**Background**

We build small six-axis industrial robots and need a joint servo motor for a wrist axis, with its own pinion, holding brake and resolver. Our assembly line fits it, and we also sell it as a spare. A stopped robot costs its owner more than the motor does, so reliability comes first. It is a middle-priced industrial product. We need 6,000 a year.

**Goals**

- 600 W: 1.9 N m continuous at 3,000 rpm, 5.7 N m peak, 5,000 rpm at most, in both directions.
- Bearings last 10,000 hours at rated load and speed.
- Without power, the brake holds 2.5 N m. It opens at 24 V less 10%, with the motor hot.
- Every motor leaves with the same electrical zero, so that a spare runs without setting.
- A workshop can take out the brake and the resolver without soldering.

**Constraints**

- Frame class 80. Room: 100 mm square about the shaft, 60 mm from the axis on the cable side, and 150 mm behind the mounting face. Mass at most 3.5 kg.
- Arm: bore 70 H7, 20 mm deep; four M6 threads on a 100 mm circle, with the screws put in from the motor's side.
- The reducer needs a pinion of 10 teeth, normal module 0.7, 20° pressure angle, 25° left-hand helix and profile shift 0.3. The teeth lie 45 to 54 mm ahead of the mounting face.
- Gear oil stands ahead of the face and must stay out of the motor. Behind it the arm's cover shelters the motor. Air up to 40 °C.
- Supply: three phases from a 325 V link, 4 A rated and 12 A peak; 24 V for the brake; 6 V at 5 kHz for the resolver; an input for a thermistor that must trip before the winding overheats.
- The power cable leaves toward the flange. Both cables end in plugs.

## Design

### What the pinion does to the motor

The pitch circle is 0.7 × 10 / cos 25° = 7.72 mm. At 5.7 N m the mesh gives 5,700 / 3.86 = 1,476 N tangentially, 593 N radially and 1,476 × tan 25° = 688 N along the shaft. The thrust changes sign with the torque. Across the shaft that makes 1,591 N, acting 49.5 mm ahead of the mounting face. This overhung load settles the shaft and the front bearing.

End play matters too. With a helix, 0.1 mm of axial play turns the pinion by 0.1 × tan 25° / 3.86 = 0.012 rad, or 0.7°. Both rings of the front bearing must therefore be locked. The bearing's own play is taken up only while a thrust to the rear stays below the rear spring's 50 N. Rated torque makes 229 N, so in one direction the shaft shifts by that play. The turn this gives the pinion must be worked out, and a bearing with less clearance chosen if the robot can't bear it.

### Main choices

| Question | Chosen | Alternative | Why it loses |
|---|---|---|---|
| Pinion | Own piece, pressed into a 17 mm shaft nose | Teeth cut on the shaft | The nose starts 5 mm behind the teeth, to keep the thin part short. A 24 mm hob, 5.3 mm deep, needs √(5.3 × 18.7) = 10 mm to run out |
| | | Whole nose 10 mm thick | 61 N m near the bearing gives about 620 MPa |
| Brake | Behind the winding | Ahead of the front bearing | Its 35 mm lengthens the overhang from 51 to 86 mm |
| Front bearing lock | Shrink ring | Circlip | Leaves end play and a notch near the highest bending moment |
| Body | Two castings and an extruded frame | One deep casting | The stator's shrink fit strains the wall to about 175 MPa, too much for A380 as cast |

### Shaft line

A 6204 reaches 5.5 mm into the pilot, as near the pinion as the seal and the shrink ring allow. The rear 6201 is 106.5 mm behind it. The front bearing takes 1,591 × 157.5 / 106.5 = 2,350 N at peak and 784 N at rated torque. With 229 N of thrust and the rear bearing's 50 N of preload, the equivalent load is at most about 950 N, so life is (12,700 / 950)³ million turns, or about 13,000 hours at 3,000 rpm.

The shaft's collar and the shrink ring hold the inner ring. A screwed retainer holds the outer ring, which stands 0.2 mm proud of its seat so that the screws' force reaches it. The rear bearing floats against a 50 N wave washer, because the aluminium body grows more than the shaft.

The worst shaft section is the 17 mm nose behind the seal's lip: 61 N m gives about 130 MPa. The pinion's shank is 10 mm with 0.025 mm of grip. At the smallest grip it holds about 40 N m.

### Torque from an 80 mm frame

A 76 mm stator leaves 2 mm of frame at the flats. The rotor is 39 mm across and 38 mm long, with a 0.5 mm air gap. Rated torque asks 1.9 / (π × 0.039² × 0.038 / 2) = 21 kPa of shear in the gap.

Twelve coils serve eight poles. Four coils of each phase lie in parallel, so each carries 1 A in 0.375 mm wire: 9 A/mm². Hot, they lose 12 × 3.3 × 1.47 = 58 W. At 0.475 N m/A, the back EMF at 5,000 rpm is 0.475 × 524 / √3 = 144 V between phases, within the 230 V that the link can give.

The magnet is one neodymium ring. Its steel core grows about 0.04 mm over 100 K and would split a tight ring. Two ground lands therefore centre it with 0.08 mm of play, and a 0.2 mm line of elastic silicone between them carries the torque: 5,700 / (π × 33 × 30 × 16.5) = 0.11 MPa.

The stack is shrunk into the hot frame with 0.08 to 0.19 mm of grip. Running heat takes about 0.07 mm of it, so retaining compound backs up the loosest fits.

### Holding without power

Six springs of 35.5 N press an armature on a splined disc, against a counterplate. Torque is 213 × 0.3 × 2 × 0.023 = 2.9 N m. Three spacers set the 0.15 mm air gap. There is no adjuster, so spacer and armature are held to 0.01 mm and the disc to 0.02 mm. The coil's pull, hot and at 21.6 V, is estimated at 376 N.

### Pieces and processes at 6,000 a year

| Pieces | Material | Process and what it asks |
|---|---|---|
| Front housing, rear housing, cable outlet | aluminium A380 | Die cast: draft and cored thick places; the housings' seats are machined |
| Stator frame | aluminium 6061-T6 | Extruded: one section throughout, then bored |
| Shaft | alloy steel 42CrMo4 | Turned, hardened under the seal, ground |
| Pinion | case-hardening steel 16MnCr5 | Hobbed, hardened, ground: run-out room and centres |
| Rotor core, shrink ring | steel C45 | Turned; core ground |
| Laminations (76) | electrical steel M400-50A | Stamped, laser welded |
| End insulators | PPS-GF40 | Moulded |
| Slot liners | PET | Die cut, folded |
| Connection board | FR4 | Etched, routed |
| Retainer, resolver clamp | structural steel S355 | Stamped |
| Armature, counterplate, dust shield | steel DC01 | Stamped; first two ground |
| Brake yoke, hub | sintered steel | Pressed: plain axial shapes |
| Friction disc | bakelite lining | Hot pressed, faced |
| Bobbin | PBT-GF30 V0 | Moulded with two slides |
| Brake springs | spring steel | Coiled |
| Spacers, resolver cap | free-cutting steel 11SMnPb30 | Turned; spacers ground |
| Outlet gasket | foam | Die cut |

Bearings, seal, O-rings, magnet, resolver, thermistors, plugs, cables and fasteners are bought.

### Oil, joints and cables

A fluoro rubber lip seal runs on the shaft's nose at 4.5 m/s at top speed. One O-ring seals the pilot and one the front joint. The leads cross the rear joint, so that one takes flange sealant.

Spigots centre the three body sections, a dowel in each joint clocks them, and four M4 tie bolts clamp them. Notched corners leave the M6 screws a straight way in.

The power cores rise through a notch that is open to the rear joint, so the housing slides off past them once the sleeve round them is freed from its glue. Under the outlet, the brake has a plug and the earth core a screwed tag. A bush moulded on the cable lies in the outlet's front wall, where a collar takes a push and wings a pull.

### Order of assembly and service

1. Weld the stack, wind it, solder the board and shrink the stator into the frame.
2. Build the rotor with pinion, magnet, retainer, front bearing and shrink ring. Screw it into the front housing.
3. Push the frame on. Fit the brake hub, dust shield and rear bearing.
4. Build the brake round a splined mandrel and screw it into the rear housing. Power it open while the housing goes on, so that the disc finds the hub.
5. Tighten the tie bolts, press in the seal and close the outlet.
6. Fit the resolver, turn its case to electrical zero and clamp it.

Service runs steps 6 to 4 backwards, with the seal left in. It needs 24 V on the bench, fresh sealant, glue for the leads' sleeve and a new setting of the zero.

### Check against the brief

| Target | Verdict |
|---|---|
| 1.9 N m at 3,000 rpm, in 40 °C air | To be tested. Winding estimated near 140 °C, class F allows 155 °C |
| 5.7 N m peak | To be tested: saturation, and tooth life at 1,476 N on a 9 mm face |
| 5,000 rpm | Voltage suffices; spin test to come |
| Supply | 24 V brake coil and 6 V, 5 kHz resolver: met. 4 A and 12 A: torque per ampere to be tested |
| Bearings 10,000 h | Fatigue life met by calculation: 13,000 h. Grease life when hot to be tested |
| Hold 2.5 N m | Met by calculation: 2.9 N m at a friction of 0.3 |
| Open at 21.6 V, hot | To be tested: 376 N against 213 N |
| Thermistor trip | 150 °C beads, one on each phase; to be tested |
| Same zero | Not shown yet: set on each motor, but the angle and its tolerance must be laid down, and checked after clamping |
| Service without soldering | Met: brake and resolver unplug, the earth tag unscrews |
| Frame class 80 | Met: 80.0 mm at the stator, 80.3 mm at the foot of the front casting's draft |
| Room | Met: flange 90 mm square, 53.1 mm from the axis at the outlet, 135 mm behind the face, free cables aside |
| 3.5 kg | Met on an estimate of 3.0 kg |
| Arm and reducer | Met: pilot 70 h7, 17 mm long; four 6.6 mm holes on a 100 mm circle; specified teeth at 45 to 54 mm |
| Oil kept out | To be tested |
| Cable toward flange, plugs | Met |
| 6,000 a year | Processes suit it |
| Middle price | Not costed; pieces and assembly must be priced before release |

Weak spots that stay open:

- The thermistors trip only about 10 K above the expected winding temperature, and their usual ±5 K reaches class F's limit. At 12 A the copper gains about 5 K a second, faster than the beads follow, so the buyer must say whether the amplifier can also limit the time at peak.
- The loosest stator fit keeps about 0.01 mm of grip when hot. The retaining compound's hold at that heat is still to be proved.
- The brake cannot be adjusted; I expect it to open until the gap has worn to 0.28 mm. How many emergency stops that allows has to be worked out.
- The outlet's nitrile foam gasket lies on a frame that may reach 105 °C, and nitrile bears only about 100 °C for long. It must change to silicone foam, whose ageing needs a test.

design.py (build123d, millimetres) builds the pieces and their assembly, and ends with product, the parts list, where each made piece names the folder of its shop programs. Its other words: bodies: what moves as one, the first standing still; joins: how the copies of a body hold; joints: a tree, each at 0 in the pose drawn; after: joints that move first; stops: copies that meet at the end of a range; springs: their two ends; cables: drawn only; order: each copy with the way it comes from, and how far; show: about six seconds of the product at work; stands: false if it is held, hung or bolted down; mounted: what a wall, door or bench holds; part_of: the larger machine; in_place: wound, tied or threaded where it sits; yearly: how many are made in a year; spec: the ratings, loads, sizes and flows of such a product; drives: what moves each axis; tolerances: datums, sizes and fits that matter, by piece. Part 1 of 3:

FILE: design.py
"""Joint servo motor of a small six-axis robot: 80 mm frame, 600 W, with helical pinion, holding brake and resolver.

Pieces on the shaft line are drawn with z along the shaft, toward the resolver, and y up.
A station (..._AT) counts along the shaft from the mounting face. Round outlines are lists of (diameter, z[, radius]).
"""

import functools
import math

from build123d import *


# ---- Body
BODY = 80  # across the flats
NOTCH = 28  # from the axis to the walls of the corner notches, which clear the mounting screws
NOTCH_R = 6
EDGE_R = 4
TIE_X, TIE_Y = 24, 36  # the four tie bolts
FRAME_AT = 17
FRAME_LENGTH = 50
REAR_AT = FRAME_AT + FRAME_LENGTH
DRAFT = 1  # degrees, on the outside of castings and on mouldings
CORE_DRAFT = 2  # in cored pockets
STOCK = 0.6  # on cast faces that are machined
CAST_R, MOULD_R = 0.8, 0.3  # inside corners of castings and mouldings
CORNER_CORE, CORNER_CORE_X, CORNER_CORE_Y = 5.6, 35, 23  # in the corners that have no tie bolt: three cored holes and the dowel
LEAD_IN = 0.4  # chamfer of bores and spigots
FIT = 0.02  # play of slip fits
NIP = 0.2  # a clamped ring stands so far proud of its seat's face
SPIGOT_LENGTH = 4.8
SPIGOT_OVER = 0.05  # over the empty frame's bores, which open to a push fit as the stator is shrunk in
JOINT_CORD = 1  # O-ring in the front joint; the rear one, which the leads cross, takes flange sealant
JOINT_GROOVE_FROM, JOINT_GROOVE_WIDTH, JOINT_GROOVE_DEPTH = 0.5, 1.4, 0.75
DOWEL, DOWEL_LENGTH, DOWEL_CHAMFER, DOWEL_PLAY = 4, 12, 0.4, 0.2  # ISO 2338: one in each joint clocks the housings
DOWEL_DEPTH, DOWEL_DRILL, DOWEL_DRILLED = DOWEL_LENGTH / 2, DOWEL - 0.2, DOWEL_LENGTH / 2 + 1
M3_CLEAR, M4_CLEAR, M6_CLEAR = 3.4, 4.5, 6.6
TAP_DRILL = {3: 2.5, 4: 3.3}
PITCH = {3: 0.5, 4: 0.7}
TAP_RUNOUT = 1.5  # drilled beyond a blind thread
DRILL_POINT = 140

# ---- Front housing: pilot 70 h7 and four M6 screws on a circle of 100, as on servo motors with a 90 flange
FLANGE, FLANGE_THICK, FLANGE_CORNER = 90, 8, 8
FLANGE_FILLET = 1.5
MOUNT_CIRCLE = 100
FACE_POCKET_DEPTH, FACE_LAND, FACE_RIM, FACE_RIB, MOUNT_BOSS = 5, 76, 2.5, 4, 12  # the mounting face is cored out round its bosses
FRONT_CORE_DEPTH, TIE_CORE, TIE_CORE_DEPTH = 10, 2.9, 8.5
SIDE_CORE, SIDE_CORE_X, SIDE_CORE_Y = 3.4, 17.5, 36.4  # two more at each flat
NOSE_CORE, NOSE_CORE_CIRCLE, NOSE_CORE_DEPTH = 4, 54.5, 6  # in the ribs, ahead of the retainer's screws
PILOT, PILOT_LENGTH, PILOT_LAND = 70, 17, 6
NOSE, NOSE_R = 68, 2.5  # the pilot's tapered end
PILOT_CORD, PILOT_GROOVE, PILOT_GROOVE_WIDTH = 2, 67, 2.7  # O-ring at the pilot's root
SEAL_OD, SEAL_WIDTH, SEAL_SEAT = 35, 7, 7.2  # shaft seal DIN 3760
FRONT_BEARING = (20, 47, 14)  # 6204: bore, outside, width
FRONT_BEARING_AT = -5.5
FRONT_BEARING_END = FRONT_BEARING_AT + FRONT_BEARING[2]
FRONT_SHOULDER = 32  # bore between seal and bearing
FRONT_BORE = 75  # the frame's bore at the front spigot
FRONT_ROOM = 70.4  # for the end turns
NOSE_POCKET_ID, NOSE_POCKET_OD, NOSE_POCKET_DEPTH, NOSE_WALL = 41, 61, 6, 4  # the pilot's end is cored out round the seal's seat
POCKET_ID, POCKET_OD, POCKET_RIB = 53, 63, 6  # three cored pockets round the bearing hub
RETAINER_OD, RETAINER_BORE, RETAINER_THICK, RETAINER_CIRCLE = 64, 41, 3, 54
RETAINER_SEAT, RETAINER_THREAD = 65, 6.5
RETAINER_FACE = FRONT_BEARING_END - NIP
RETAINER_ANGLES = (90, 210, 330)

# ---- Rear housing, z from its joint with the frame
REAR_LENGTH, REAR_FLANGE = 47, 5.5
REAR_INSET = 0.2  # it lies just inside the frame's outline
RELIEF_R, RIB_R, CREASE_R = 4.5, 3.5, 1.5  # reliefs for the tie bolts' heads, and their edges
RIB_END_R, REAR_EDGE_R = 7, 0.6
REAR_BOSS, REAR_FACE = 64, 51
REAR_CORE_DEPTH = 21  # from each end
DOWEL_CORE, DOWEL_CORE_DEPTH = 3.3, 14  # in the dowel's corner a thinner, shorter pin faces a longer one
BRAKE_ROOM, BRAKE_ROOM_R = 71, 5
BRAKE_SEAT, BRAKE_SEAT_Z, BRAKE_SEAT_HIGH = 57, 44.5, 0.5
BEARING_BOSS, BEARING_BOSS_Z = 38, 33.5  # it also centres the brake
REAR_BEARING = (12, 32, 10)  # 6201
REAR_BEARING_AT = 103
REAR_BEARING_END = REAR_BEARING_AT + REAR_BEARING[2]
WAVE_OD, WAVE_ID, WAVE_THICK, WAVE_HIGH = 31.6, 26.4, 0.4, 1.6  # pressed down from 3, with 50 N on the rear bearing
REAR_BORE_END = REAR_BEARING_END + WAVE_HIGH - REAR_AT
REAR_SHOULDER = 24
REAR_CIRCLE = 49  # screws of brake and resolver clamp
YOKE_SCREW_ANGLES, CLAMP_ANGLES = (60, 180, 300), (0, 120, 240)
COUNTERBORE, COUNTERBORE_DEPTH = 6, 3
LEAD_NOTCH, LEAD_NOTCH_X, LEAD_NOTCH_END = 4.4, -2.9, 10.5  # under the outlet and open to the joint: the housing closes over the soldered cores
LEAD_SLEEVE_Z, LEAD_SLEEVE_WALL, LEAD_SLEEVE_LENGTH = 6.5, 0.3, 5.4  # round the cores in that notch
EARTH_X, EARTH_Z = 2, 8
TOP_HOLE_DEPTH = 7  # right through the top wall

# ---- Cable outlet: x along the motor and z up, from midway between its screws
OUTLET_AT = 71.5
OUTLET_FRONT, OUTLET_REAR, OUTLET_WIDTH, OUTLET_CORNER = 15.5, 8.5, 25, 1.5
OUTLET_BASE, OUTLET_HIGH, OUTLET_NOSE_HIGH, OUTLET_CREST = 4, 12.3, 11, 4
OUTLET_BACK_R, OUTLET_SHOULDER_R, OUTLET_STEP = 6, 6.5, 0.4
OUTLET_SCREW_Y, OUTLET_POCKET = 9.5, 6.4
OUTLET_NOSE_LEAN = 3.5  # degrees: the die's halves shut on each other at this wall
OUTLET_WALL, OUTLET_ROOM_WIDTH, OUTLET_NECK = 1.6, 10, 4.5
OUTLET_BAY_WIDTH, OUTLET_BAY_LENGTH, OUTLET_BAY_HIGH = 18, 6, 7  # cored out beside the cable
CABLE_D, CABLE_Z = 7, 5.5
BUSH_D, BUSH_COLLAR, BUSH_COLLAR_LENGTH, BUSH_SQUEEZE = 8.6, 10, 2, 0.3  # the bush, moulded on the cable, lies in a slot of the front wall
WING_FROM, WING_LENGTH, WING_SPAN, WING_LOW, WING_HIGH = 5, 3, 14, 0.5, 6.5  # its wings behind that wall take a pull on the cable
GASKET_THICK, GASKET_SQUEEZED = 1.2, 0.8
OUTLET_FOOT, GASKET_NOTCH = 5.6, 6  # feet under the screws set the gasket's squeeze and earth the outlet
BRAKE_PLUG, BRAKE_PLUG_NOSE, BRAKE_PLUG_ENTRY = (4.2, 2.4, 3.5), (3.2, 1.6, 2), (2.2, 1, 1)  # each half of the brake's plug
BRAKE_PLUG_PLACE = (-1.5, 0, OUTLET_HIGH - OUTLET_WALL - BRAKE_PLUG[1] / 2)  # its socket is stuck under the hood's roof

# ---- Stator: 12 slots for 8 poles, all
STACK_AT, LAMINATIONS, LAMINATION_THICK = 22, 76, 0.5
STACK = LAMINATIONS * LAMINATION_THICK
STACK_END = STACK_AT + STACK
STATOR_OD, STATOR_BORE, STATOR_SHRINK = 76, 40, 0.1
SLOTS, TOOTH_WIDTH, SLOT_OPENING = 12, 5.6, 2.6
SHOE_TIP, SHOE_ROOT, SLOT_FLOOR, SLOT_R, SHOE_R = 20.9, 21.8, 33.5, 1, 0.5  # radii along a slot's middle
HALF_PITCH = 180 / SLOTS
TOOTH_ANGLES = [HALF_PITCH * (2 * k + 1) for k in range(SLOTS)]
SLOT_ANGLES = [HALF_PITCH * 2 * k for k in range(SLOTS)]
STACK_PIN, STACK_PIN_HOLE, STACK_PIN_R, STACK_PIN_LENGTH = 1.5, 1.7, 33.5, 2.5  # the insulators' pins
STACK_PIN_ANGLES = TOOTH_ANGLES[1::3]
WELD_GROOVE, WELD_ANGLES = 3, TOOTH_ANGLES[::3]
LINER_THICK, LINER_OVERHANG = 0.25, 2.5  # with the lips on the shoes, 2.75 of creepage from wire to iron everywhere
LINER_LENGTH = STACK + 2 * LINER_OVERHANG
WEDGE_BACK, WEDGE_PLAY = 22.9, 0.03  # shuts the slot's mouth
INSULATOR_OD, INSULATOR_WALL, INSULATOR_HIGH, INSULATOR_LEDGE = 69.2, 1.3, 9.5, 2.7  # the wall starts at the ledge, which stops the liners
BAR_THICK, BAR_R = 3.2, 0.5  # under each end turn, it lifts the wire over the liners' ends
GUARD_R, GUARD_HIGH = 22.3, 7  # keeps the end turns out of the air gap
LUG_WIDTH, LUG_THICK, LUG_HIGH, LUG_ANGLES = 3, 0.9, 2, (0, 120, 210)  # key the board one way only
LUG_R = (INSULATOR_OD - INSULATOR_WALL) / 2
COIL_FROM, COIL_TO, COIL_GAP, COIL_CORNER = 23, 33.2, 0.8, 0.7  # 190 turns of 0.375 wire, 9 A/mm2 at rated torque; the gap is the winding needle's lane
COIL_TAIL = 0.7  # tinned wire ends
PTC_SIZE, PTC_R, PTC_TEETH = (4, 3, 2.2), 25.8, (4, 5, 6)  # one sleeved bead on each phase

# ---- Connection board
BOARD_AT = STACK_END + INSULATOR_HIGH
BOARD_OD, BOARD_BORE, BOARD_THICK = 69, 34, 1.6
PAD_R, COIL_PAD_ANGLE, LEAD_PAD_ANGLE = 26, 5.5, 12.5  # degrees from a tooth's middle
COIL_HOLE, LEAD_HOLE = 0.9, 1.2
PTC_HOLE, PTC_HOLE_R, PTC_HOLE_ANGLE = 2.4, 25, SLOT_ANGLES[PTC_TEETH[1]]  # midway between two coils' pads
BOARD_NOTCH, BOARD_NOTCH_FLOOR, BOARD_NOTCH_R = 3.8, 33.1, 0.5
LEAD_TEETH = {"U": 3, "V": 1, "W": 2}  # the tooth beside which each phase lead is soldered

# ---- Shaft, pinion and rotor
SHAFT_TIP, SHAFT_END = -40, 131.5
SHAFT_NOSE, SHAFT_LEAD_IN = 17, (0.8, 2)  # deep, long: lets the seal's lip on
SHAFT_CONE = 2.6  # from the nose up to the front journal, with no notch
JOURNAL_GRIP = 0.005  # k5
SHRINK_RING_OD, SHRINK_RING_LENGTH, SHRINK_RING_GRIP = 27, 3.5, 0.04  # locks the front bearing with no end play: 1,600 N at least, against 690 N of thrust
SHRINK_RING_AT = FRONT_BEARING_AT - SHRINK_RING_LENGTH
COLLAR, CORE_SEAT, CORE_GRIP, NECK, HUB_SEAT = 26, 20, 0.03, 18, 15
CIRCLIP_THICK, CIRCLIP_SLOT = 1, 1.1  # DIN 471
CIRCLIPS = {15: (14.3, 3.6, 2.2), 12: (11.5, 3.3, 1.8)}  # shaft: groove, lug, back
KEY, KEY_LENGTH, KEY_SHAFT_DEPTH, KEY_HUB_DEPTH = 5, 10, 3, 2.3  # DIN 6885
TAIL_THREAD = 10.5
PINION_LENGTH, PINION_TEETH, PINION_HELIX = 14, 10, -25  # left hand
PINION_MODULE, PINION_SHIFT, PRESSURE_ANGLE = 0.7, 0.3, 20
PINION_PITCH_D = PINION_MODULE * PINION_TEETH / math.cos(math.radians(PINION_HELIX))
PINION_OD = PINION_PITCH_D + 2 * PINION_MODULE * (1 + PINION_SHIFT)
PINION_ROOT = PINION_OD - 4.5 * PINION_MODULE
PINION_CHAMFER = 0.5
PINION_FACE, HOB_RUNOUT = 9, 6  # behind the face the hob runs out in plain metal, short of the fit; the gaps are drawn without that run-out
PINION_FIT_FROM = PINION_FACE + HOB_RUNOUT - PINION_LENGTH
PINION_SHANK, PINION_SHANK_LENGTH, PINION_GRIP = 10, 20, 0.025  # solid, hardened and ground: 180 MPa of bending at peak torque, and it grips with 40 N m
PINION_LEAD_IN, PINION_CENTRE = (0.3, 1), 2  # deep, long; centre holes
PINION_DRILL = PINION_SHANK - 0.2  # the pinion is pressed home on this drill's cone
MAGNET_OD, MAGNET_BORE = 39, 33
CORE_LAND, CORE_LAND_LENGTH = MAGNET_BORE - 0.08, 3  # two ground lands centre the magnet, and stay clear of it when hot
GLUE_LINE = 0.2  # between them; elastic silicone adhesive, addition-cured at 125 C, since the ring does not grow and shrink with the core
CORE_LIP, CORE_LIP_LENGTH = 35, 1  # the magnet's stop

# ---- Brake, all
YOKE_OD, YOKE_BORE, YOKE_LENGTH, YOKE_CHAMFER = 68, 33.5, 24, 3
YOKE_AT = REAR_AT + BRAKE_SEAT_Z - YOKE_LENGTH
YOKE_RECESS_DEPTH, YOKE_PLAY = 11.5, 0.06
COIL_POCKET_ID, COIL_POCKET_OD, COIL_POCKET_DEPTH = 45, 56, 19
YOKE_THREAD = 6.2
BRAKE_LEAD_SLOT, BRAKE_LEAD_DEPTH, BRAKE_LEAD_FROM = 5, 10, 29  # the leads' way forward, at the top
AIR_GAP, ARMATURE_THICK, ARMATURE_BORE = 0.15, 3.8, 37  # at 120 C and 21.6 V it still opens when worn to 0.28
ARMATURE_AT = YOKE_AT - AIR_GAP - ARMATURE_THICK
DISC_OD, DISC_THICK = 55, 4
DISC_AT = ARMATURE_AT - DISC_THICK
PLATE_OD, PLATE_BORE, PLATE_THICK = 69.6, 38, 2.8
PLATE_AT = DISC_AT - PLATE_THICK
SPACER_OD, SPACER_BORE, SPACER_PLAY, SPACER_CIRCLE, SPACER_ANGLES = 5, 3.2, 0.2, 61, (30, 150, 270)
SPACER_LENGTH = YOKE_AT - DISC_AT
SINK_D = 6.8  # for ISO 10642 M3
SPRING_OD, SPRING_WIRE, SPRING_COILS, SPRING_FREE = 4.2, 0.8, 13, 19.5  # 35.5 N each: 3 N m at a friction of 0.3
SPRING_POCKET, SPRING_POCKET_DEPTH, SPRING_CIRCLE, SPRING_ANGLES = 4.4, 15, 62, range(0, 360, 60)
SPRING_FITTED = SPRING_POCKET_DEPTH + AIR_GAP
HUB_LENGTH, SPLINE_TEETH, SPLINE_ROOT, SPLINE_TIP = 12, 18, 32.6, 36
SPLINE_ROOT_WIDTH, SPLINE_TIP_WIDTH, SPLINE_PLAY, SPLINE_R = 3.6, 2, 0.15, 0.3
SPLINE_LEAD_IN, SPLINE_LAND = 0.8, 0.3  # the teeth's ends find the disc; a flat spares the punch's edge
HUB_AT = 73  # it reaches through the disc, into the armature's bore
HUB_END = HUB_AT + HUB_LENGTH
BOBBIN_BORE, BOBBIN_OD, BOBBIN_LENGTH, BOBBIN_WALL, BOBBIN_FLARE, BOBBIN_R = 45.2, 55.6, 18.5, 0.9, 0.15, 0.5
BRAKE_COIL_OD = 55.2  # 730 turns of 0.265 wire
SHIELD_OD, SHIELD_HUB, SHIELD_BORE, SHIELD_THICK, SHIELD_DISH = 31, 17, 12.1, 0.5, 0.8

# ---- Resolver, size 15
RESOLVER_D, RESOLVER_END, RESOLVER_RIM = 37, 133, 2
RESOLVER_PILOT_LENGTH, RESOLVER_FLANGE, RESOLVER_FLANGE_THICK = 1, 41, 1
CLAMP_AT = REAR_AT + REAR_FACE + NIP
RESOLVER_AT = CLAMP_AT - RESOLVER_FLANGE_THICK - RESOLVER_PILOT_LENGTH
RESOLVER_BORE, RESOLVER_GAP, RESOLVER_SHAFT = 20.4, 0.3, 9.52
RESOLVER_ROTOR_AT, RESOLVER_ROTOR_LENGTH = 117, 15
RESOLVER_LEAD_AT, RESOLVER_LEAD_ANGLE, SIGNAL_D = 124, 294, 4
CLAMP_OD, CLAMP_BORE, CLAMP_THICK = 58, 37.4, 2
CLAMP_GAP, CLAMP_GAP_ANGLE = 12, 300  # midway between two screws, it passes the resolver's lead
CAP_OD, CAP_THICK, CAP_SINK = 13, 3, 9  # clamps the resolver's rotor; sunk for ISO 10642 M4

# ---- Plugs and sleeve at the cables' ends
PLUG_LENGTH, PLUG_SHROUD_WIDTH, PLUG_SHROUD_DEPTH, PLUG_LATCH_WIDTH, PLUG_LATCH_DEPTH = 24.5, 10.5, 12, 9, 8
PLUG_COLLAR, PLUG_FOOT, PLUG_NOTCH, PLUG_WALL = 7, 8.5, 5, 1
PLUG_TABS = (-1, -2.6)
CONTACT_PITCH = 3
PLUG_PLACE, PLUG_YAW, PLUG_LEAN = (-45, -56, 36.5), 28, -21
SLEEVE_PLACE, SLEEVE_SLOPE, SLEEVE_LENGTH, SLEEVE_OD, SLEEVE_END = (-23.5, -60, 31), 45, 16, 8.4, 5
SIGNAL_PLUG_PLACE, SIGNAL_PLUG_ROLL, SIGNAL_PLUG_DIP, SIGNAL_PLUG_YAW = (231, 37, 20), 58, 27, -13
SIGNAL_HOOD, SIGNAL_SHELL, SIGNAL_FLANGE = (15, 7.5, 12), (13, 6.5, 5), (22, 10, 1)
SIGNAL_ENTRY = 3.5  # the cable enters the hood off its middle

# ---- Fasteners: thread, length
TIE_BOLT = (4, 65)
LOCK_WASHERS = {3: (5.6, 3.1, 1), 4: (7, 4.1, 1.2)}  # DIN 7980: outside, bore, thickness
HEADS = {"ISO4762": {3: (5.5, 3, 2.5), 4: (7, 4, 3)}, "ISO7380": {3: (5.7, 1.65, 2)}, "ISO7045": {3: (5.6, 2.4, 3)}, "ISO10642": {3: (6.72, 1.86, 2), 4: (8.96, 2.48, 2.5)}}
TAG_RING, TAG_HOLE, TAG_THICK, TAG_BEND, TAG_TAIL, TAG_WIDTH, TAG_EYE = 5.5, 3.2, 0.3, 4.5, 7.5, 3, 1.4

AXIS_HEIGHT = FLANGE / 2
BOTTOM = (Align.CENTER, Align.CENTER, Align.MIN)
TOP = (Align.CENTER, Align.CENTER, Align.MAX)
TIE_PLACES = [(sx * TIE_X, sy * TIE_Y) for sx in (1, -1) for sy in (1, -1)]
DOWEL_PLACE, *CORNER_PLACES = [(sx * CORNER_CORE_X, sy * CORNER_CORE_Y) for sx in (1, -1) for sy in (1, -1)]
MOUNT_ANGLES = (45, 135, 225, 315)


def tan(degrees):
    return math.tan(math.radians(degrees))


def polar(radius, degrees):
    return radius * math.cos(math.radians(degrees)), radius * math.sin(math.radians(degrees))


def on_circle(diameter, angles):
    return [polar(diameter / 2, a) for a in angles]


def turned(points, degrees):
    """Corners (x, y[, radius]) turned about the origin."""
    c, s = polar(1, degrees)
    return [(x * c - y * s, x * s + y * c, *rest) for x, y, *rest in points]


def mirrored(half):
    return [*half, *[(x, -y, *rest) for x, y, *rest in half[::-1]]]


def outline(corners, plane=Plane.XY):
    """A sketch through corners (x, y[, radius])."""
    with BuildSketch(plane) as sketch:
        with BuildLine():
            Polyline(*[c[:2] for c in corners], close=True)
        make_face()
        for radius in {c[2] for c in corners if len(c) > 2}:
            spots = [Vector(c[:2]) for c in corners if c[2:] == (radius,)]
            fillet([v for v in sketch.vertices() if any((Vector(v) - s).length < 1e-6 for s in spots)], radius)
    return sketch.sketch


def half_section(points):
    """The sketch that a round outline (diameter, z[, radius]) is revolved from."""
    return outline([(d / 2, *rest) for d, *rest in points], Plane.XZ)


def ring_section(outside, bore, z0, z1, edge=0):
    """Half section of a plain ring, with its bore's edges broken."""
    mouth = [(bore + 2 * edge, z1), (bore, z1 - edge), (bore, z0 + edge), (bore + 2 * edge, z0)] if edge else [(bore, z1), (bore, z0)]
    return half_section([(outside, z0), (outside, z1), *mouth])


def tapped_hole(size, depth):
    """A blind thread that runs down from z = 0, with its tap drill's end."""
    drill, drilled = TAP_DRILL[size], depth + TAP_RUNOUT
    with BuildPart(mode=Mode.PRIVATE) as hole:
        revolve(half_section([(0, 0), (size, 0), (size, -depth), (drill, -depth), (drill, -drilled), (0, -drilled - drill / 2 / tan(DRILL_POINT / 2))]), Axis.Z)
    return hole.part


def drilled_hole(d, depth):
    """A blind hole that runs down from z = 0, with the drill's point."""
    with BuildPart(mode=Mode.PRIVATE) as hole:
        revolve(half_section([(0, 0), (d, 0), (d, -depth), (0, -depth - d / 2 / tan(DRILL_POINT / 2))]), Axis.Z)
    return hole.part


def dowel_seat():
    """Drilled and reamed, down from z = 0; the dowel stops where the reamer did."""
    with BuildPart(mode=Mode.PRIVATE) as seat:
        add(drilled_hole(DOWEL_DRILL, DOWEL_DRILLED))
        Cylinder(DOWEL / 2, DOWEL_DEPTH, align=TOP)
    return seat.part


def cored_hole(d, depth):
    """What a core pin leaves in a casting, down from z = 0."""
    with BuildPart(mode=Mode.PRIVATE) as hole:
        revolve(half_section([(0, CAST_R), (d + 2 * CAST_R * tan(CORE_DRAFT), CAST_R), (d - 2 * depth * tan(CORE_DRAFT), -depth, CAST_R), (0, -depth)]), Axis.Z)
    return hole.part


def body_corners(inset=0):
    """The body's section: a square with a round-cornered notch at each corner."""
    flat, notch = BODY / 2 - inset, NOTCH - inset
    quarter = [(flat, notch, EDGE_R - inset), (notch, notch, NOTCH_R + inset), (notch, flat, EDGE_R - inset)]
    return [c for angle in range(0, 360, 90) for c in turned(quarter, angle)]


def spigot(bore, face, way):
    """A spigot's outline from its face to its end."""
    d, end = bore + SPIGOT_OVER, face + way * SPIGOT_LENGTH
    return [(d, face), (d, end - way * LEAD_IN), (d - 2 * LEAD_IN, end)]


# ================================================================ Housings

NOSE_FLOOR = NOSE_POCKET_DEPTH - PILOT_LENGTH
PILOT_OUTLINE = [(NOSE, -PILOT_LENGTH, NOSE_R), (PILOT, -PILOT_LAND), (PILOT, -PILOT_GROOVE_WIDTH), (PILOT_GROOVE, -PILOT_GROOVE_WIDTH), (PILOT_GROOVE, 0)]
SEAL_BORE = [(SEAL_OD + 2 * LEAD_IN, -PILOT_LENGTH), (SEAL_OD, 2 * LEAD_IN - PILOT_LENGTH), (SEAL_OD, SEAL_SEAT - PILOT_LENGTH), (FRONT_SHOULDER, SEAL_SEAT - PILOT_LENGTH)]
FRONT_BEARING_BORE = [(FRONT_SHOULDER, FRONT_BEARING_AT), (FRONT_BEARING[1], FRONT_BEARING_AT), (FRONT_BEARING[1], RETAINER_FACE - LEAD_IN),
                      (FRONT_BEARING[1] + 2 * LEAD_IN, RETAINER_FACE), (RETAINER_SEAT, RETAINER_FACE)]
FRONT_SPIGOT = spigot(FRONT_BORE, FRAME_AT, 1)
JOINT_GROOVE = (FRONT_BORE - 2 * JOINT_GROOVE_DEPTH, FRAME_AT + JOINT_GROOVE_FROM, FRAME_AT + JOINT_GROOVE_FROM + JOINT_GROOVE_WIDTH)  # floor, from, to


def hub_pockets(top):
    """Three pockets round the bearing's hub; the ribs between them take the retainer's screws."""
    with BuildPart(mode=Mode.PRIVATE) as pockets:
        with BuildSketch(Plane.XY.offset(top)) as plan:
            Circle(POCKET_OD / 2)
            Circle(POCKET_ID / 2, mode=Mode.SUBTRACT)
            with PolarLocations(RETAINER_CIRCLE / 2, len(RETAINER_ANGLES), RETAINER_ANGLES[0]):
                Rectangle(POCKET_ID / 2, POCKET_RIB, mode=Mode.SUBTRACT)
            fillet(plan.vertices(), 2)
        extrude(amount=top - NOSE_FLOOR - NOSE_WALL, dir=(0, 0, -1), taper=CORE_DRAFT)
        fillet(pockets.edges().group_by(Axis.Z)[0], CAST_R)
    return pockets.part


def face_pockets():
    """Four pockets in the mounting face, between the land round the pilot and the rim."""
    with BuildPart(mode=Mode.PRIVATE) as pockets:
        with BuildSketch(Plane.XY.offset(-STOCK)) as plan:
            Rectangle(FLANGE - 2 * FACE_RIM, FLANGE - 2 * FACE_RIM)
            Circle(FACE_LAND / 2, mode=Mode.SUBTRACT)
            with PolarLocations(MOUNT_CIRCLE / 2, 4, MOUNT_ANGLES[0]):
                Rectangle(FLANGE / 2, FACE_RIB, mode=Mode.SUBTRACT)
                with Locations((MOUNT_BOSS, 0)):
                    SlotCenterToCenter(2 * MOUNT_BOSS, MOUNT_BOSS, mode=Mode.SUBTRACT)
            fillet(plan.vertices().filter_by(lambda v: math.hypot(v.X, v.Y) < MOUNT_CIRCLE / 2 or max(abs(v.X), abs(v.Y)) > FLANGE / 2 - FACE_RIM - 0.01), 1.5)
        extrude(amount=FACE_POCKET_DEPTH + STOCK, taper=2 * CORE_DRAFT)
        fillet(pockets.edges().group_by(Axis.Z)[-1], CAST_R)
    return pockets.part


@functools.cache
def front_casting():
    """The front housing as it leaves the die, which parts at the flange's face."""
    nose, floor, joint, end = -PILOT_LENGTH - STOCK, RETAINER_FACE + STOCK, FRAME_AT + STOCK, FRAME_AT + SPIGOT_LENGTH + STOCK
    web = SEAL_SEAT - PILOT_LENGTH - STOCK
    cored = lambda d, depth: d - 2 * STOCK - 2 * depth * tan(CORE_DRAFT)
    with BuildPart() as casting:
        with BuildSketch(Plane.XY.offset(-STOCK)) as flange:
            Rectangle(FLANGE, FLANGE)
            chamfer(flange.vertices(), FLANGE_CORNER)
        extrude(amount=FLANGE_THICK + STOCK, taper=1.5 * DRAFT)
        neck = outline(body_corners(-(FRAME_AT - FLANGE_THICK) * tan(DRAFT)), Plane.XY.offset(FLANGE_THICK))
        extrude(neck, amount=joint - FLANGE_THICK, dir=(0, 0, 1), taper=DRAFT)
        fillet(casting.faces().filter_by(Plane.XY).filter_by_position(Axis.Z, FLANGE_THICK - 0.1, FLANGE_THICK + 0.1)[0].inner_wires()[0].edges(), FLANGE_FILLET)
        revolve(half_section([(0, nose), (NOSE + 2 * STOCK, nose, NOSE_R), (PILOT + 2 * STOCK, -PILOT_LAND), (PILOT + 3 * STOCK, -STOCK, CAST_R), (FACE_LAND, -STOCK), (0, 0)]), Axis.Z)
        revolve(half_section([(0, FRAME_AT), (BODY - 1, joint), (FRONT_BORE + 2.5 * STOCK, joint, CAST_R), (FRONT_BORE + 2 * STOCK, end), (0, end)]), Axis.Z)
        # cored right through: seal seat, bearing seat and the room for the end turns
        revolve(half_section([(0, nose), (cored(SEAL_OD, 0), nose), (cored(SEAL_OD, SEAL_SEAT), web, CAST_R), (cored(FRONT_SHOULDER, 4), web),
                              (cored(FRONT_SHOULDER, 0), FRONT_BEARING_AT + STOCK), (cored(FRONT_BEARING[1], 10), FRONT_BEARING_AT + STOCK, CAST_R), (cored(FRONT_BEARING[1], -4), floor),
                              (FRONT_ROOM - 2 * (end - floor) * tan(CORE_DRAFT), floor, 1.5), (FRONT_ROOM, end), (0, end)]), Axis.Z, mode=Mode.SUBTRACT)
        add([hub_pockets(floor), face_pockets()], mode=Mode.SUBTRACT)
        with Locations(*[(x, y, joint) for x, y in CORNER_PLACES]):
            add(cored_hole(CORNER_CORE, FRONT_CORE_DEPTH), mode=Mode.SUBTRACT)
        with Locations(*[(x, y, joint) for x, y in TIE_PLACES]):
            add(cored_hole(TIE_CORE, TIE_CORE_DEPTH), mode=Mode.SUBTRACT)
        with Locations((*DOWEL_PLACE, joint)):
            add(cored_hole(DOWEL_CORE, FRONT_CORE_DEPTH), mode=Mode.SUBTRACT)
        with Locations(*[(x, y, joint) for angle in range(0, 360, 90) for x, y in turned([(-SIDE_CORE_X, SIDE_CORE_Y), (SIDE_CORE_X, SIDE_CORE_Y)], angle)]):
            add(cored_hole(SIDE_CORE, FRONT_CORE_DEPTH), mode=Mode.SUBTRACT)
        lean = 2 * (NOSE_FLOOR - nose) * tan(CORE_DRAFT)
        revolve(half_section([(NOSE_POCKET_ID, nose), (NOSE_POCKET_ID + lean, NOSE_FLOOR, CAST_R), (NOSE_POCKET_OD - lean, NOSE_FLOOR, CAST_R), (NOSE_POCKET_OD, nose)]), Axis.Z, mode=Mode.SUBTRACT)
        with Locations(*[Location((x, y, NOSE_FLOOR), (180, 0, 0)) for x, y in on_circle(NOSE_CORE_CIRCLE, RETAINER_ANGLES)]):
            add(cored_hole(NOSE_CORE, NOSE_CORE_DEPTH), mode=Mode.SUBTRACT)
    return casting.part


def make_front_housing():
    """Flange, pilot and front bearing seat in one casting. Pilot and machined faces are masked and stay bare."""
    clear, end = 2 * FLANGE, FRAME_AT + SPIGOT_LENGTH
    with BuildPart() as housing:
        add(front_casting())
        revolve(half_section([(0, -2 * PILOT_LENGTH), (clear, -2 * PILOT_LENGTH), (clear, 0), *PILOT_OUTLINE[::-1], *SEAL_BORE, *FRONT_BEARING_BORE,
                              (RETAINER_SEAT, end), *FRONT_SPIGOT[::-1], (clear, FRAME_AT), (clear, 2 * end), (0, 2 * end)]), Axis.Z, mode=Mode.SUBTRACT)
        revolve(ring_section(BODY, *JOINT_GROOVE), Axis.Z, mode=Mode.SUBTRACT)
        with Locations((*DOWEL_PLACE, FRAME_AT)):
            add(dowel_seat(), mode=Mode.SUBTRACT)
        with Locations(*on_circle(MOUNT_CIRCLE, MOUNT_ANGLES)):
            Cylinder(M6_CLEAR / 2, FRAME_AT, align=BOTTOM, mode=Mode.SUBTRACT)
        with Locations(*TIE_PLACES):  # tapped through into the face's pockets, outside the seals
            Cylinder(4 / 2, FRAME_AT, align=BOTTOM, mode=Mode.SUBTRACT)
        with Locations(*[(x, y, RETAINER_FACE) for x, y in on_circle(RETAINER_CIRCLE, RETAINER_ANGLES)]):
            add(tapped_hole(3, RETAINER_THREAD), mode=Mode.SUBTRACT)
    return housing.part


FRAME_BORE = [(FRONT_BORE + 2 * LEAD_IN, 0), (FRONT_BORE, 2 * LEAD_IN), (FRONT_BORE, STACK_AT - FRAME_AT), (STATOR_OD, STACK_AT - FRAME_AT),
              (STATOR_OD, FRAME_LENGTH - 2 * LEAD_IN), (STATOR_OD + 2 * LEAD_IN, FRAME_LENGTH)]


def make_stator_frame():
    """A length of extrusion, bored for the stator, with a shoulder that the stack stops on."""
    with BuildPart() as frame:
        extrude(outline(body_corners()), amount=FRAME_LENGTH, dir=(0, 0, 1))
        revolve(half_section([(0, 0), *FRAME_BORE, (0, FRAME_LENGTH)]), Axis.Z, mode=Mode.SUBTRACT)
        with Locations(*TIE_PLACES):
            Cylinder(M4_CLEAR / 2, FRAME_LENGTH, align=BOTTOM, mode=Mode.SUBTRACT)
        with Locations(Location((*DOWEL_PLACE, 0), (180, 0, 0)), (*DOWEL_PLACE, FRAME_LENGTH)):
            add(drilled_hole(DOWEL + DOWEL_PLAY, DOWEL_DRILLED), mode=Mode.SUBTRACT)
            Cone(0, DOWEL / 2 + LEAD_IN, DOWEL / 2 + LEAD_IN, align=TOP, mode=Mode.SUBTRACT)
    return frame.part


REAR_SPIGOT = spigot(STATOR_OD, 0, -1)
REAR_BEARING_BORE = [(REAR_BEARING[1] + 2 * LEAD_IN, BEARING_BOSS_Z), (REAR_BEARING[1], BEARING_BOSS_Z + LEAD_IN), (REAR_BEARING[1], REAR_BORE_END), (REAR_SHOULDER, REAR_BORE_END)]
RESOLVER_RECESS = [(REAR_SHOULDER, RESOLVER_AT - REAR_AT), (RESOLVER_D, RESOLVER_AT - REAR_AT), (RESOLVER_D, REAR_FACE + NIP - RESOLVER_FLANGE_THICK),
                   (RESOLVER_FLANGE + 0.2, REAR_FACE + NIP - RESOLVER_FLANGE_THICK), (RESOLVER_FLANGE + 0.2, REAR_FACE)]
PAD_LENGTH = OUTLET_AT + OUTLET_REAR - REAR_AT
TOP_THREADS = [(-OUTLET_SCREW_Y, OUTLET_AT - REAR_AT), (OUTLET_SCREW_Y, OUTLET_AT - REAR_AT), (EARTH_X, EARTH_Z)]  # x, z


def rear_section():
    """Behind the flange the notches widen, so that a key reaches the tie bolts."""
    inset = REAR_INSET + REAR_FLANGE * tan(DRAFT)
    with BuildSketch(Plane.XY.offset(REAR_FLANGE)) as section:
        add(outline(body_corners(inset)))
        with Locations(*[(x + math.copysign(BODY / 2 - RELIEF_R, x), y + math.copysign(BODY / 2 - RELIEF_R, y)) for x, y in TIE_PLACES]):
            RectangleRounded(BODY, BODY, RELIEF_R, mode=Mode.SUBTRACT)
        fillet([v for v in section.vertices() if abs(v.Y) > TIE_Y + 1], RIB_R)
        fillet([v for v in section.vertices() if abs(abs(v.Y) - TIE_Y + RELIEF_R) < 0.01 and abs(v.X) > TIE_X + 1], CREASE_R)
    return section.sketch


@functools.cache
def rear_casting():
    """The rear housing as it leaves the die, which parts at the joint face."""
    mouth, face, boss = -SPIGOT_LENGTH - STOCK, REAR_FACE + STOCK, BEARING_BOSS_Z - STOCK
    floor, seat, recess = BRAKE_SEAT_Z + BRAKE_SEAT_HIGH, BRAKE_SEAT_Z - STOCK, RESOLVER_AT - REAR_AT + STOCK
    rib = BODY / 2 - REAR_INSET - (REAR_LENGTH - RIB_END_R) * tan(DRAFT) + 0.3
    with BuildPart() as casting:
        extrude(outline(body_corners(REAR_INSET - STOCK * tan(DRAFT)), Plane.XY.offset(-STOCK)), amount=REAR_FLANGE + STOCK, dir=(0, 0, 1), taper=DRAFT)
        extrude(rear_section(), amount=REAR_LENGTH - REAR_FLANGE, dir=(0, 0, 1), taper=DRAFT)
        fillet(casting.edges().group_by(Axis.Z)[-1], REAR_EDGE_R)
        for side in (1, -1):  # the top and bottom ribs end in a large round
            with BuildSketch(Plane.YZ):
                with Locations((side * (rib - RIB_END_R / 2), REAR_LENGTH + 0.1 - RIB_END_R / 2)):
                    Rectangle(RIB_END_R, RIB_END_R)
                with Locations((side * (rib - RIB_END_R), REAR_LENGTH + 0.1 - RIB_END_R)):
                    Circle(RIB_END_R, mode=Mode.SUBTRACT)
            extrude(amount=TIE_X, both=True, mode=Mode.SUBTRACT)
        pad = [(x * OUTLET_WIDTH / 2, y) for x, y in ((-1, BODY / 2 - 2), (1, BODY / 2 - 2), (1, BODY / 2 + 1.5 * STOCK), (-1, BODY / 2 + 1.5 * STOCK))]
        extrude(outline(pad, Plane.XY.offset(-STOCK)), amount=PAD_LENGTH + STOCK, dir=(0, 0, 1), taper=1.5 * DRAFT)
        revolve(half_section([(0, floor), (REAR_BOSS + 2.4, REAR_LENGTH), (REAR_BOSS + 0.4, REAR_LENGTH, CAST_R), (REAR_BOSS, face), (0, face)]), Axis.Z)
        revolve(half_section([(0, mouth), (STATOR_OD + 2 * STOCK, mouth), (STATOR_OD + 2.5 * STOCK, -STOCK, CAST_R), (BODY - 0.5, -STOCK), (0, 0)]), Axis.Z)
        # cored right through: the brake's room and seat, the bearing boss, the resolver's recess
        revolve(half_section([(0, mouth), (BRAKE_ROOM, mouth), (BRAKE_ROOM - 2 * (floor - mouth) * tan(DRAFT), floor, BRAKE_ROOM_R), (BRAKE_SEAT + 1, floor), (BRAKE_SEAT - 1, seat),
                              (BEARING_BOSS + 3 * STOCK, seat, CAST_R), (BEARING_BOSS + 1.5 * STOCK, boss), (REAR_BEARING[1] - 1.5 * STOCK, boss),
                              (REAR_BEARING[1] - 3.5 * STOCK, REAR_BORE_END - STOCK, CAST_R), (REAR_SHOULDER - 2 * STOCK, REAR_BORE_END - STOCK), (REAR_SHOULDER - 2.5 * STOCK, recess),
                              (RESOLVER_D - 3 * STOCK, recess, CAST_R), (RESOLVER_D - 2 * STOCK, face), (0, face)]), Axis.Z, mode=Mode.SUBTRACT)
        with Locations(*[Location((x, y, z), (turn, 0, 0)) for x, y in CORNER_PLACES for z, turn in ((-STOCK, 180), (REAR_LENGTH, 0))]):
            add(cored_hole(CORNER_CORE, REAR_CORE_DEPTH), mode=Mode.SUBTRACT)
        with Locations(Location((*DOWEL_PLACE, -STOCK), (180, 0, 0))):
            add(cored_hole(DOWEL_CORE, DOWEL_CORE_DEPTH), mode=Mode.SUBTRACT)
        with Locations((*DOWEL_PLACE, REAR_LENGTH)):
            add(cored_hole(CORNER_CORE, 2 * REAR_CORE_DEPTH - DOWEL_CORE_DEPTH), mode=Mode.SUBTRACT)
    return casting.part


def make_rear_housing():
    """Holds the brake, the floating bearing and the resolver; the leads leave through its top."""
    clear, top = 2 * FLANGE, Plane.XZ.offset(-BODY / 2)
    with BuildPart() as housing:
        add(rear_casting())
        revolve(half_section([(0, -REAR_FACE), (clear, -REAR_FACE), (clear, 0), *REAR_SPIGOT, (BEARING_BOSS + 4, -SPIGOT_LENGTH), (BEARING_BOSS + 4, BEARING_BOSS_Z),
                              *REAR_BEARING_BORE, *RESOLVER_RECESS, (clear, REAR_FACE), (clear, 2 * REAR_FACE), (0, 2 * REAR_FACE)]), Axis.Z, mode=Mode.SUBTRACT)
        revolve(half_section([(BEARING_BOSS - 2 * LEAD_IN, BEARING_BOSS_Z), (BRAKE_SEAT + 1, BEARING_BOSS_Z), (BRAKE_SEAT + 1, BRAKE_SEAT_Z), (BEARING_BOSS, BRAKE_SEAT_Z),
                              (BEARING_BOSS, BEARING_BOSS_Z + LEAD_IN)]), Axis.Z, mode=Mode.SUBTRACT)
        with BuildSketch(top):  # the outlet's seat
            Rectangle(BODY, BODY)
        extrude(amount=-2 * STOCK, mode=Mode.SUBTRACT)
        with BuildSketch(top):
            with Locations((LEAD_NOTCH_X, 0)):
                SlotOverall(2 * LEAD_NOTCH_END, LEAD_NOTCH, rotation=90)
            with Locations(*TOP_THREADS):
                Circle(3 / 2)
        extrude(amount=TOP_HOLE_DEPTH, mode=Mode.SUBTRACT)
        with Locations(*TIE_PLACES):
            Cylinder(M4_CLEAR / 2, REAR_FLANGE, align=BOTTOM, mode=Mode.SUBTRACT)
        with Locations(Location((*DOWEL_PLACE, 0), (180, 0, 0))):
            add(dowel_seat(), mode=Mode.SUBTRACT)
        with Locations(Plane.XY.offset(REAR_FACE)):
            with Locations(*on_circle(REAR_CIRCLE, YOKE_SCREW_ANGLES)):
                CounterBoreHole(M3_CLEAR / 2, COUNTERBORE / 2, COUNTERBORE_DEPTH, REAR_FACE - BRAKE_SEAT_Z)
            with Locations(*on_circle(REAR_CIRCLE, CLAMP_ANGLES)):
                Hole(3 / 2, REAR_FACE - BRAKE_SEAT_Z)
    return housing.part


OUTLET_MIDDLE, OUTLET_LENGTH = (OUTLET_REAR - OUTLET_FRONT) / 2, OUTLET_FRONT + OUTLET_REAR
OUTLET_SCREWS = [(0, -OUTLET_SCREW_Y), (0, OUTLET_SCREW_Y)]


@functools.cache
def outlet_room():
    """The hollow under the outlet's hood, for the cores, the brake's plug and the earth screw."""
    front, rear, high = OUTLET_NECK - OUTLET_FRONT, OUTLET_REAR - OUTLET_WALL, OUTLET_HIGH - OUTLET_WALL
    lean = high * tan(CORE_DRAFT)
    with BuildPart() as room:
        side = [(front, 0), (rear, 0), (rear - lean, high, OUTLET_BACK_R - OUTLET_WALL), (-OUTLET_CREST - 1, high), (front + lean, high - 0.5)]
        extrude(outline(side, Plane.XZ), amount=OUTLET_WIDTH, both=True)
        half = OUTLET_ROOM_WIDTH / 2
        extrude(outline([(-half, 0), (half, 0), (half - lean, high + 0.1, 2), (lean - half, high + 0.1, 2)], Plane.YZ), amount=OUTLET_LENGTH, both=True, mode=Mode.INTERSECT)
        with BuildSketch():
            with Locations((front + OUTLET_BAY_LENGTH / 2 + 0.3, 0)):
                RectangleRounded(OUTLET_BAY_LENGTH, OUTLET_BAY_WIDTH, 2)
        extrude(amount=OUTLET_BAY_HIGH, taper=2 * CORE_DRAFT)
    return room.part


def arch(width, foot):
    """The sketch, across the cable, of a round top about it and drafted sides down to that foot."""
    flare = (CABLE_Z - foot) * tan(CORE_DRAFT)
    with BuildSketch(Plane.YZ.offset(-OUTLET_FRONT)) as sketch:
        with BuildLine():
            Polyline((-width / 2, CABLE_Z), (-width / 2 - flare, foot), (width / 2 + flare, foot), (width / 2, CABLE_Z))
            ThreePointArc((width / 2, CABLE_Z), (0, CABLE_Z + width / 2), (-width / 2, CABLE_Z))
        make_face()
    return sketch.sketch


def bush_slot():
    """In the outlet's front wall, and open below: the hood comes down over the cable's bush."""
    with BuildPart(mode=Mode.PRIVATE) as slot:
        extrude(arch(BUSH_D, 0), amount=OUTLET_NECK + 1, dir=(1, 0, 0))
    return slot.part


@functools.cache
def outlet_hood():
    half, lean = OUTLET_WIDTH / 2 - OUTLET_STEP, OUTLET_HIGH * tan(CORE_DRAFT)
    with BuildPart() as hood:
        side = [(-OUTLET_FRONT, 0), (OUTLET_REAR, 0), (OUTLET_REAR - lean, OUTLET_HIGH, OUTLET_BACK_R), (-OUTLET_CREST, OUTLET_HIGH, 8),
                (OUTLET_NOSE_HIGH * tan(OUTLET_NOSE_LEAN) - OUTLET_FRONT, OUTLET_NOSE_HIGH)]
        extrude(outline(side, Plane.XZ), amount=OUTLET_WIDTH, both=True)
        lip = half + OUTLET_STEP - OUTLET_BASE * tan(CORE_DRAFT)
        end = [(half + OUTLET_STEP, 0), (lip, OUTLET_BASE), (lip - OUTLET_STEP, OUTLET_BASE + OUTLET_STEP), (half - 2 * lean, OUTLET_HIGH + 0.1, OUTLET_SHOULDER_R)]
        extrude(outline(end + [(-y, *rest) for y, *rest in end[::-1]], Plane.YZ), amount=OUTLET_LENGTH, both=True, mode=Mode.INTERSECT)
        with BuildSketch():
            with Locations((OUTLET_MIDDLE, 0)):
                RectangleRounded(OUTLET_LENGTH, OUTLET_WIDTH, OUTLET_CORNER)
        extrude(amount=OUTLET_HIGH + 1, taper=CORE_DRAFT, mode=Mode.INTERSECT)
        with BuildSketch(Plane.XY.offset(OUTLET_BASE)):  # pockets for the screws' heads
            with Locations(*[(0, y + math.copysign(OUTLET_POCKET / 2, y)) for _, y in OUTLET_SCREWS]):
                SlotCenterToCenter(OUTLET_POCKET, OUTLET_POCKET, rotation=90)
        extrude(amount=OUTLET_HIGH, taper=-CORE_DRAFT, mode=Mode.SUBTRACT)
    return hood.part


def outlet_feet():
    with BuildPart(mode=Mode.PRIVATE) as feet:
        with Locations(*OUTLET_SCREWS):
            Cone(OUTLET_FOOT / 2, OUTLET_FOOT / 2 + GASKET_SQUEEZED * tan(CORE_DRAFT), GASKET_SQUEEZED, align=TOP)
    return feet.part


def outlet_pins():
    """The screws' cored holes."""
    length = OUTLET_BASE + GASKET_SQUEEZED
    with BuildPart(mode=Mode.PRIVATE) as pins:
        with Locations(*[(x, y, OUTLET_BASE) for x, y in OUTLET_SCREWS]):
            Cone(M3_CLEAR / 2 + length * tan(1.5 * DRAFT), M3_CLEAR / 2, length, align=TOP)
    return pins.part


def make_cable_outlet():
    with BuildPart() as outlet:
        add([outlet_hood(), outlet_feet()])
        add([outlet_room(), bush_slot(), outlet_pins()], mode=Mode.SUBTRACT)
    return outlet.part


GASKET_STEPS = [(-OUTLET_FRONT - 1, BUSH_D + 2 * CABLE_Z * tan(CORE_DRAFT)), (OUTLET_NECK - OUTLET_FRONT, WING_SPAN + 0.6),
                (WING_FROM + WING_LENGTH + 0.5 - OUTLET_FRONT, OUTLET_ROOM_WIDTH), (OUTLET_REAR - OUTLET_WALL - 0.5, 0)]  # the window's width from each x on


def gasket_window():
    """Corners of the window, which is open to the front, round the bush's neck and wings."""
    half = [(x, -wide / 2, 0.8) for (start, wide), (end, _) in zip(GASKET_STEPS, GASKET_STEPS[1:]) for x in (start, end)]
    return mirrored([half[0][:2], *half[1:]])


def make_outlet_gasket():
    """Closed-cell rubber, self-adhesive on top: it stays on the hood."""
    with BuildPart() as gasket:
        with BuildSketch():
            with Locations((OUTLET_MIDDLE, 0)):
                RectangleRounded(OUTLET_LENGTH, OUTLET_WIDTH, OUTLET_CORNER)
            add(outline(gasket_window()), mode=Mode.SUBTRACT)
            with Locations(*[(x, y + math.copysign(GASKET_NOTCH / 2, y)) for x, y in OUTLET_SCREWS]):
                SlotCenterToCenter(GASKET_NOTCH, GASKET_NOTCH, rotation=90, mode=Mode.SUBTRACT)
        extrude(amount=GASKET_THICK)
    return gasket.part


def flat_ring(outside, bore, circle, angles):
    """The sketch of a ring with M3 clearance holes."""
    with BuildSketch() as sketch:
        Circle(outside / 2)
        Circle(bore / 2, mode=Mode.SUBTRACT)
        with Locations(*on_circle(circle, angles)):
            Circle(M3_CLEAR / 2, mode=Mode.SUBTRACT)
    return sketch.sketch


def make_bearing_retainer():
    with BuildPart() as retainer:
        extrude(flat_ring(RETAINER_OD, RETAINER_BORE, RETAINER_CIRCLE, RETAINER_ANGLES), amount=RETAINER_THICK)
    return retainer.part

CLAMP_GAP_CORNERS = turned([(x, y * CLAMP_GAP / 2) for x, y in ((CLAMP_BORE / 2 - 3, -1), (CLAMP_OD / 2 + 1, -1), (CLAMP_OD / 2 + 1, 1), (CLAMP_BORE / 2 - 3, 1))], CLAMP_GAP_ANGLE)


def make_resolver_clamp():
    """A C-ring, so that it goes on and comes off past the resolver's lead."""
    with BuildPart() as clamp:
        with BuildSketch():
            add(flat_ring(CLAMP_OD, CLAMP_BORE, REAR_CIRCLE, CLAMP_ANGLES))
            add(outline(CLAMP_GAP_CORNERS), mode=Mode.SUBTRACT)
        extrude(amount=CLAMP_THICK)
    return clamp.part


# ================================================================ Stator


def slot_half_width(radius, lining=0):
    """Between parallel-sided teeth a slot widens outward."""
    return radius * tan(HALF_PITCH) - (TOOTH_WIDTH / 2 + lining) / math.cos(math.radians(HALF_PITCH))


SLOT_SIDE = [(SHOE_TIP, -SLOT_OPENING / 2), (SHOE_ROOT, -slot_half_width(SHOE_ROOT), SHOE_R), (SLOT_FLOOR, -slot_half_width(SLOT_FLOOR), SLOT_R)]
SLOT_CORNERS = mirrored([(STATOR_BORE / 2 - 1, -SLOT_OPENING / 2), *SLOT_SIDE])
SHOE_SLOPE = math.degrees(math.atan2(slot_half_width(SHOE_ROOT) - SLOT_OPENING / 2, SHOE_ROOT - SHOE_TIP))  # of a shoe's back, from the slot's middle


def lined_side(lining):
    """The corners of a slot's side, so far in from the iron: shoe's tip, shoe's root, floor."""
    half_bend = (SHOE_SLOPE - HALF_PITCH) / 2
    tip, root = polar(lining, 90 - SHOE_SLOPE), polar(lining / math.cos(math.radians(half_bend)), 90 - SHOE_SLOPE + half_bend)
    return [(SHOE_TIP + tip[0], tip[1] - SLOT_OPENING / 2), (SHOE_ROOT + root[0], root[1] - slot_half_width(SHOE_ROOT), SHOE_R - lining),
            (SLOT_FLOOR - lining, -slot_half_width(SLOT_FLOOR - lining, lining), SLOT_R - lining)]


def make_lamination():
    with BuildPart() as lamination:
        with BuildSketch():
            Circle((STATOR_OD + STATOR_SHRINK) / 2)
            Circle(STATOR_BORE / 2, mode=Mode.SUBTRACT)
            with PolarLocations(0, SLOTS):
                add(outline(SLOT_CORNERS), mode=Mode.SUBTRACT)
            with Locations(*on_circle(2 * STACK_PIN_R, STACK_PIN_ANGLES)):
                Circle(STACK_PIN_HOLE / 2, mode=Mode.SUBTRACT)
            with Locations(*on_circle(STATOR_OD, WELD_ANGLES)):
                Circle(WELD_GROOVE / 2, mode=Mode.SUBTRACT)
        extrude(amount=LAMINATION_THICK)
    return lamination.part


def make_slot_liner():
    """Film on the floor and sides of a slot, with a lip on the back of each shoe."""
    with BuildPart() as liner:
        extrude(outline(mirrored(SLOT_SIDE) + mirrored(lined_side(LINER_THICK))[::-1]), amount=LINER_LENGTH, dir=(0, 0, 1))
    return liner.part


def make_slot_wedge():
    """Pushed in behind the liner's lips after winding; it keeps the turns off the slot's mouth."""
    lining = LINER_THICK + WEDGE_PLAY
    tip, root, _ = lined_side(lining)
    with BuildPart() as wedge:
        extrude(outline(mirrored([tip, root[:2], (WEDGE_BACK, -slot_half_width(WEDGE_BACK, lining))])), amount=LINER_LENGTH, dir=(0, 0, 1))
    return wedge.part


def insulator_bar():
    """On the tooth along +x: a bar, cored from below, and a guard at its inner end."""
    start, half = GUARD_R - INSULATOR_WALL / 2, TOOTH_WIDTH / 2
    core_from, core_to = start + INSULATOR_WALL, STACK_PIN_R - INSULATOR_WALL
    with BuildPart(mode=Mode.PRIVATE) as bar:
        extrude(outline([(-half, 0), (half, 0), (half, BAR_THICK, BAR_R), (-half, BAR_THICK, BAR_R)], Plane.YZ.offset(start)), amount=INSULATOR_OD / 2, dir=(1, 0, 0))
        Cylinder(INSULATOR_OD / 2, BAR_THICK, align=BOTTOM, mode=Mode.INTERSECT)
        with BuildSketch(Plane.XY.offset(INSULATOR_LEDGE)):
            with Locations((GUARD_R, 0)):
                Rectangle(INSULATOR_WALL, TOOTH_WIDTH)
        extrude(amount=GUARD_HIGH - INSULATOR_LEDGE, taper=DRAFT)
        with BuildSketch():
            with Locations(((core_from + core_to) / 2, 0)):
                RectangleRounded(core_to - core_from, TOOTH_WIDTH - 2 * INSULATOR_WALL, 2 * MOULD_R)
        core = extrude(amount=BAR_THICK - INSULATOR_WALL, taper=DRAFT, mode=Mode.PRIVATE)
        add(core.fillet(MOULD_R, core.edges().group_by(Axis.Z)[-1]), mode=Mode.SUBTRACT)
    return bar.part


def make_end_insulator():
    """A bar and a guard on each tooth, a wall round the end turns, pins for the stack and lugs for the board."""
    bore, lean = INSULATOR_OD - 2 * INSULATOR_WALL, 2 * (INSULATOR_HIGH - INSULATOR_LEDGE) * tan(DRAFT)
    with BuildPart() as insulator:
        revolve(half_section([(bore, INSULATOR_LEDGE), (INSULATOR_OD, INSULATOR_LEDGE), (INSULATOR_OD - lean, INSULATOR_HIGH), (bore + lean, INSULATOR_HIGH)]), Axis.Z)
        with PolarLocations(0, SLOTS, HALF_PITCH):
            add(insulator_bar())
        with BuildSketch(Plane.XY.offset(INSULATOR_HIGH)):
            with Locations(*[Location(polar(LUG_R, a), a) for a in LUG_ANGLES]):
                Rectangle(LUG_THICK, LUG_WIDTH)
        extrude(amount=LUG_HIGH, taper=DRAFT)
        with Locations(*on_circle(2 * STACK_PIN_R, STACK_PIN_ANGLES)):
            add(pin_with_lead_in())
    return insulator.part


def pin_with_lead_in():
    with BuildPart(mode=Mode.PRIVATE) as pin:
        revolve(half_section([(0, 0), (STACK_PIN, 0), (STACK_PIN, LEAD_IN - STACK_PIN_LENGTH), (STACK_PIN - LEAD_IN, -STACK_PIN_LENGTH), (0, -STACK_PIN_LENGTH)]), Axis.Z)
    return pin.part


COIL_WINDOW = TOOTH_WIDTH + 2 * LINER_THICK


def coil_build(radius):
    """How thick the turns lie on a tooth at that radius."""
    return radius * tan(HALF_PITCH) - COIL_GAP - COIL_WINDOW / 2


def make_stator_coil():
    """Wound on the tooth along +x; its two ends stand up through the board."""
    window = STACK + 2 * BAR_THICK
    with BuildPart() as coil:
        for radius in (COIL_FROM, COIL_TO):
            with BuildSketch(Plane.YZ.offset(radius)):
                RectangleRounded(COIL_WINDOW + 2 * coil_build(radius), window + 2 * coil_build(radius), COIL_CORNER + coil_build(radius))
        loft(ruled=True)
        Cylinder(COIL_TO, 2 * window, mode=Mode.INTERSECT)
        with BuildSketch(Plane.YZ):
            RectangleRounded(COIL_WINDOW, window, COIL_CORNER)
        extrude(amount=STATOR_OD, mode=Mode.SUBTRACT)
        with BuildSketch(Plane.XY.offset(window / 2 + 1)):
            with Locations(*on_circle(2 * PAD_R, (-COIL_PAD_ANGLE, COIL_PAD_ANGLE))):
                Circle(COIL_TAIL / 2)
        extrude(amount=INSULATOR_HIGH - BAR_THICK + BOARD_THICK)
    return coil.part


def make_thermistor():
    with BuildPart() as chip:
        Box(*PTC_SIZE, align=BOTTOM)
        fillet(chip.edges().filter_by(Axis.Z), 0.8)
    return chip.part


LEAD_PADS = {phase: polar(PAD_R, TOOTH_ANGLES[tooth] + LEAD_PAD_ANGLE) for phase, tooth in LEAD_TEETH.items()}
BOARD_NOTCH_CORNERS = mirrored([(BOARD_OD, -BOARD_NOTCH / 2), (BOARD_NOTCH_FLOOR, -BOARD_NOTCH / 2, BOARD_NOTCH_R)])


def board_outline():
    with BuildSketch() as sketch:
        Circle(BOARD_OD / 2)
        Circle(BOARD_BORE / 2, mode=Mode.SUBTRACT)
        for angle in LUG_ANGLES:
            add(outline(turned(BOARD_NOTCH_CORNERS, angle)), mode=Mode.SUBTRACT)
    return sketch.sketch


def make_connection_board():
    """Joins the four coils of each phase in parallel, and the phases in star."""
    with BuildPart() as board:
        extrude(board_outline(), amount=BOARD_THICK)
        with Locations(*on_circle(2 * PAD_R, [a + side * COIL_PAD_ANGLE for a in TOOTH_ANGLES for side in (-1, 1)])):
            Hole(COIL_HOLE / 2)
        with Locations(*LEAD_PADS.values()):
            Hole(LEAD_HOLE / 2)
        with Locations(polar(PTC_HOLE_R, PTC_HOLE_ANGLE)):
            Hole(PTC_HOLE / 2)
    return board.part


# ================================================================ Rotor

SHIELD_AT = REAR_BEARING_AT - SHIELD_THICK
KEY_AT = HUB_AT + HUB_LENGTH / 2
NOSE_D, FRONT_JOURNAL, REAR_JOURNAL = SHAFT_NOSE - FIT, FRONT_BEARING[0] + JOURNAL_GRIP, REAR_BEARING[0] + JOURNAL_GRIP
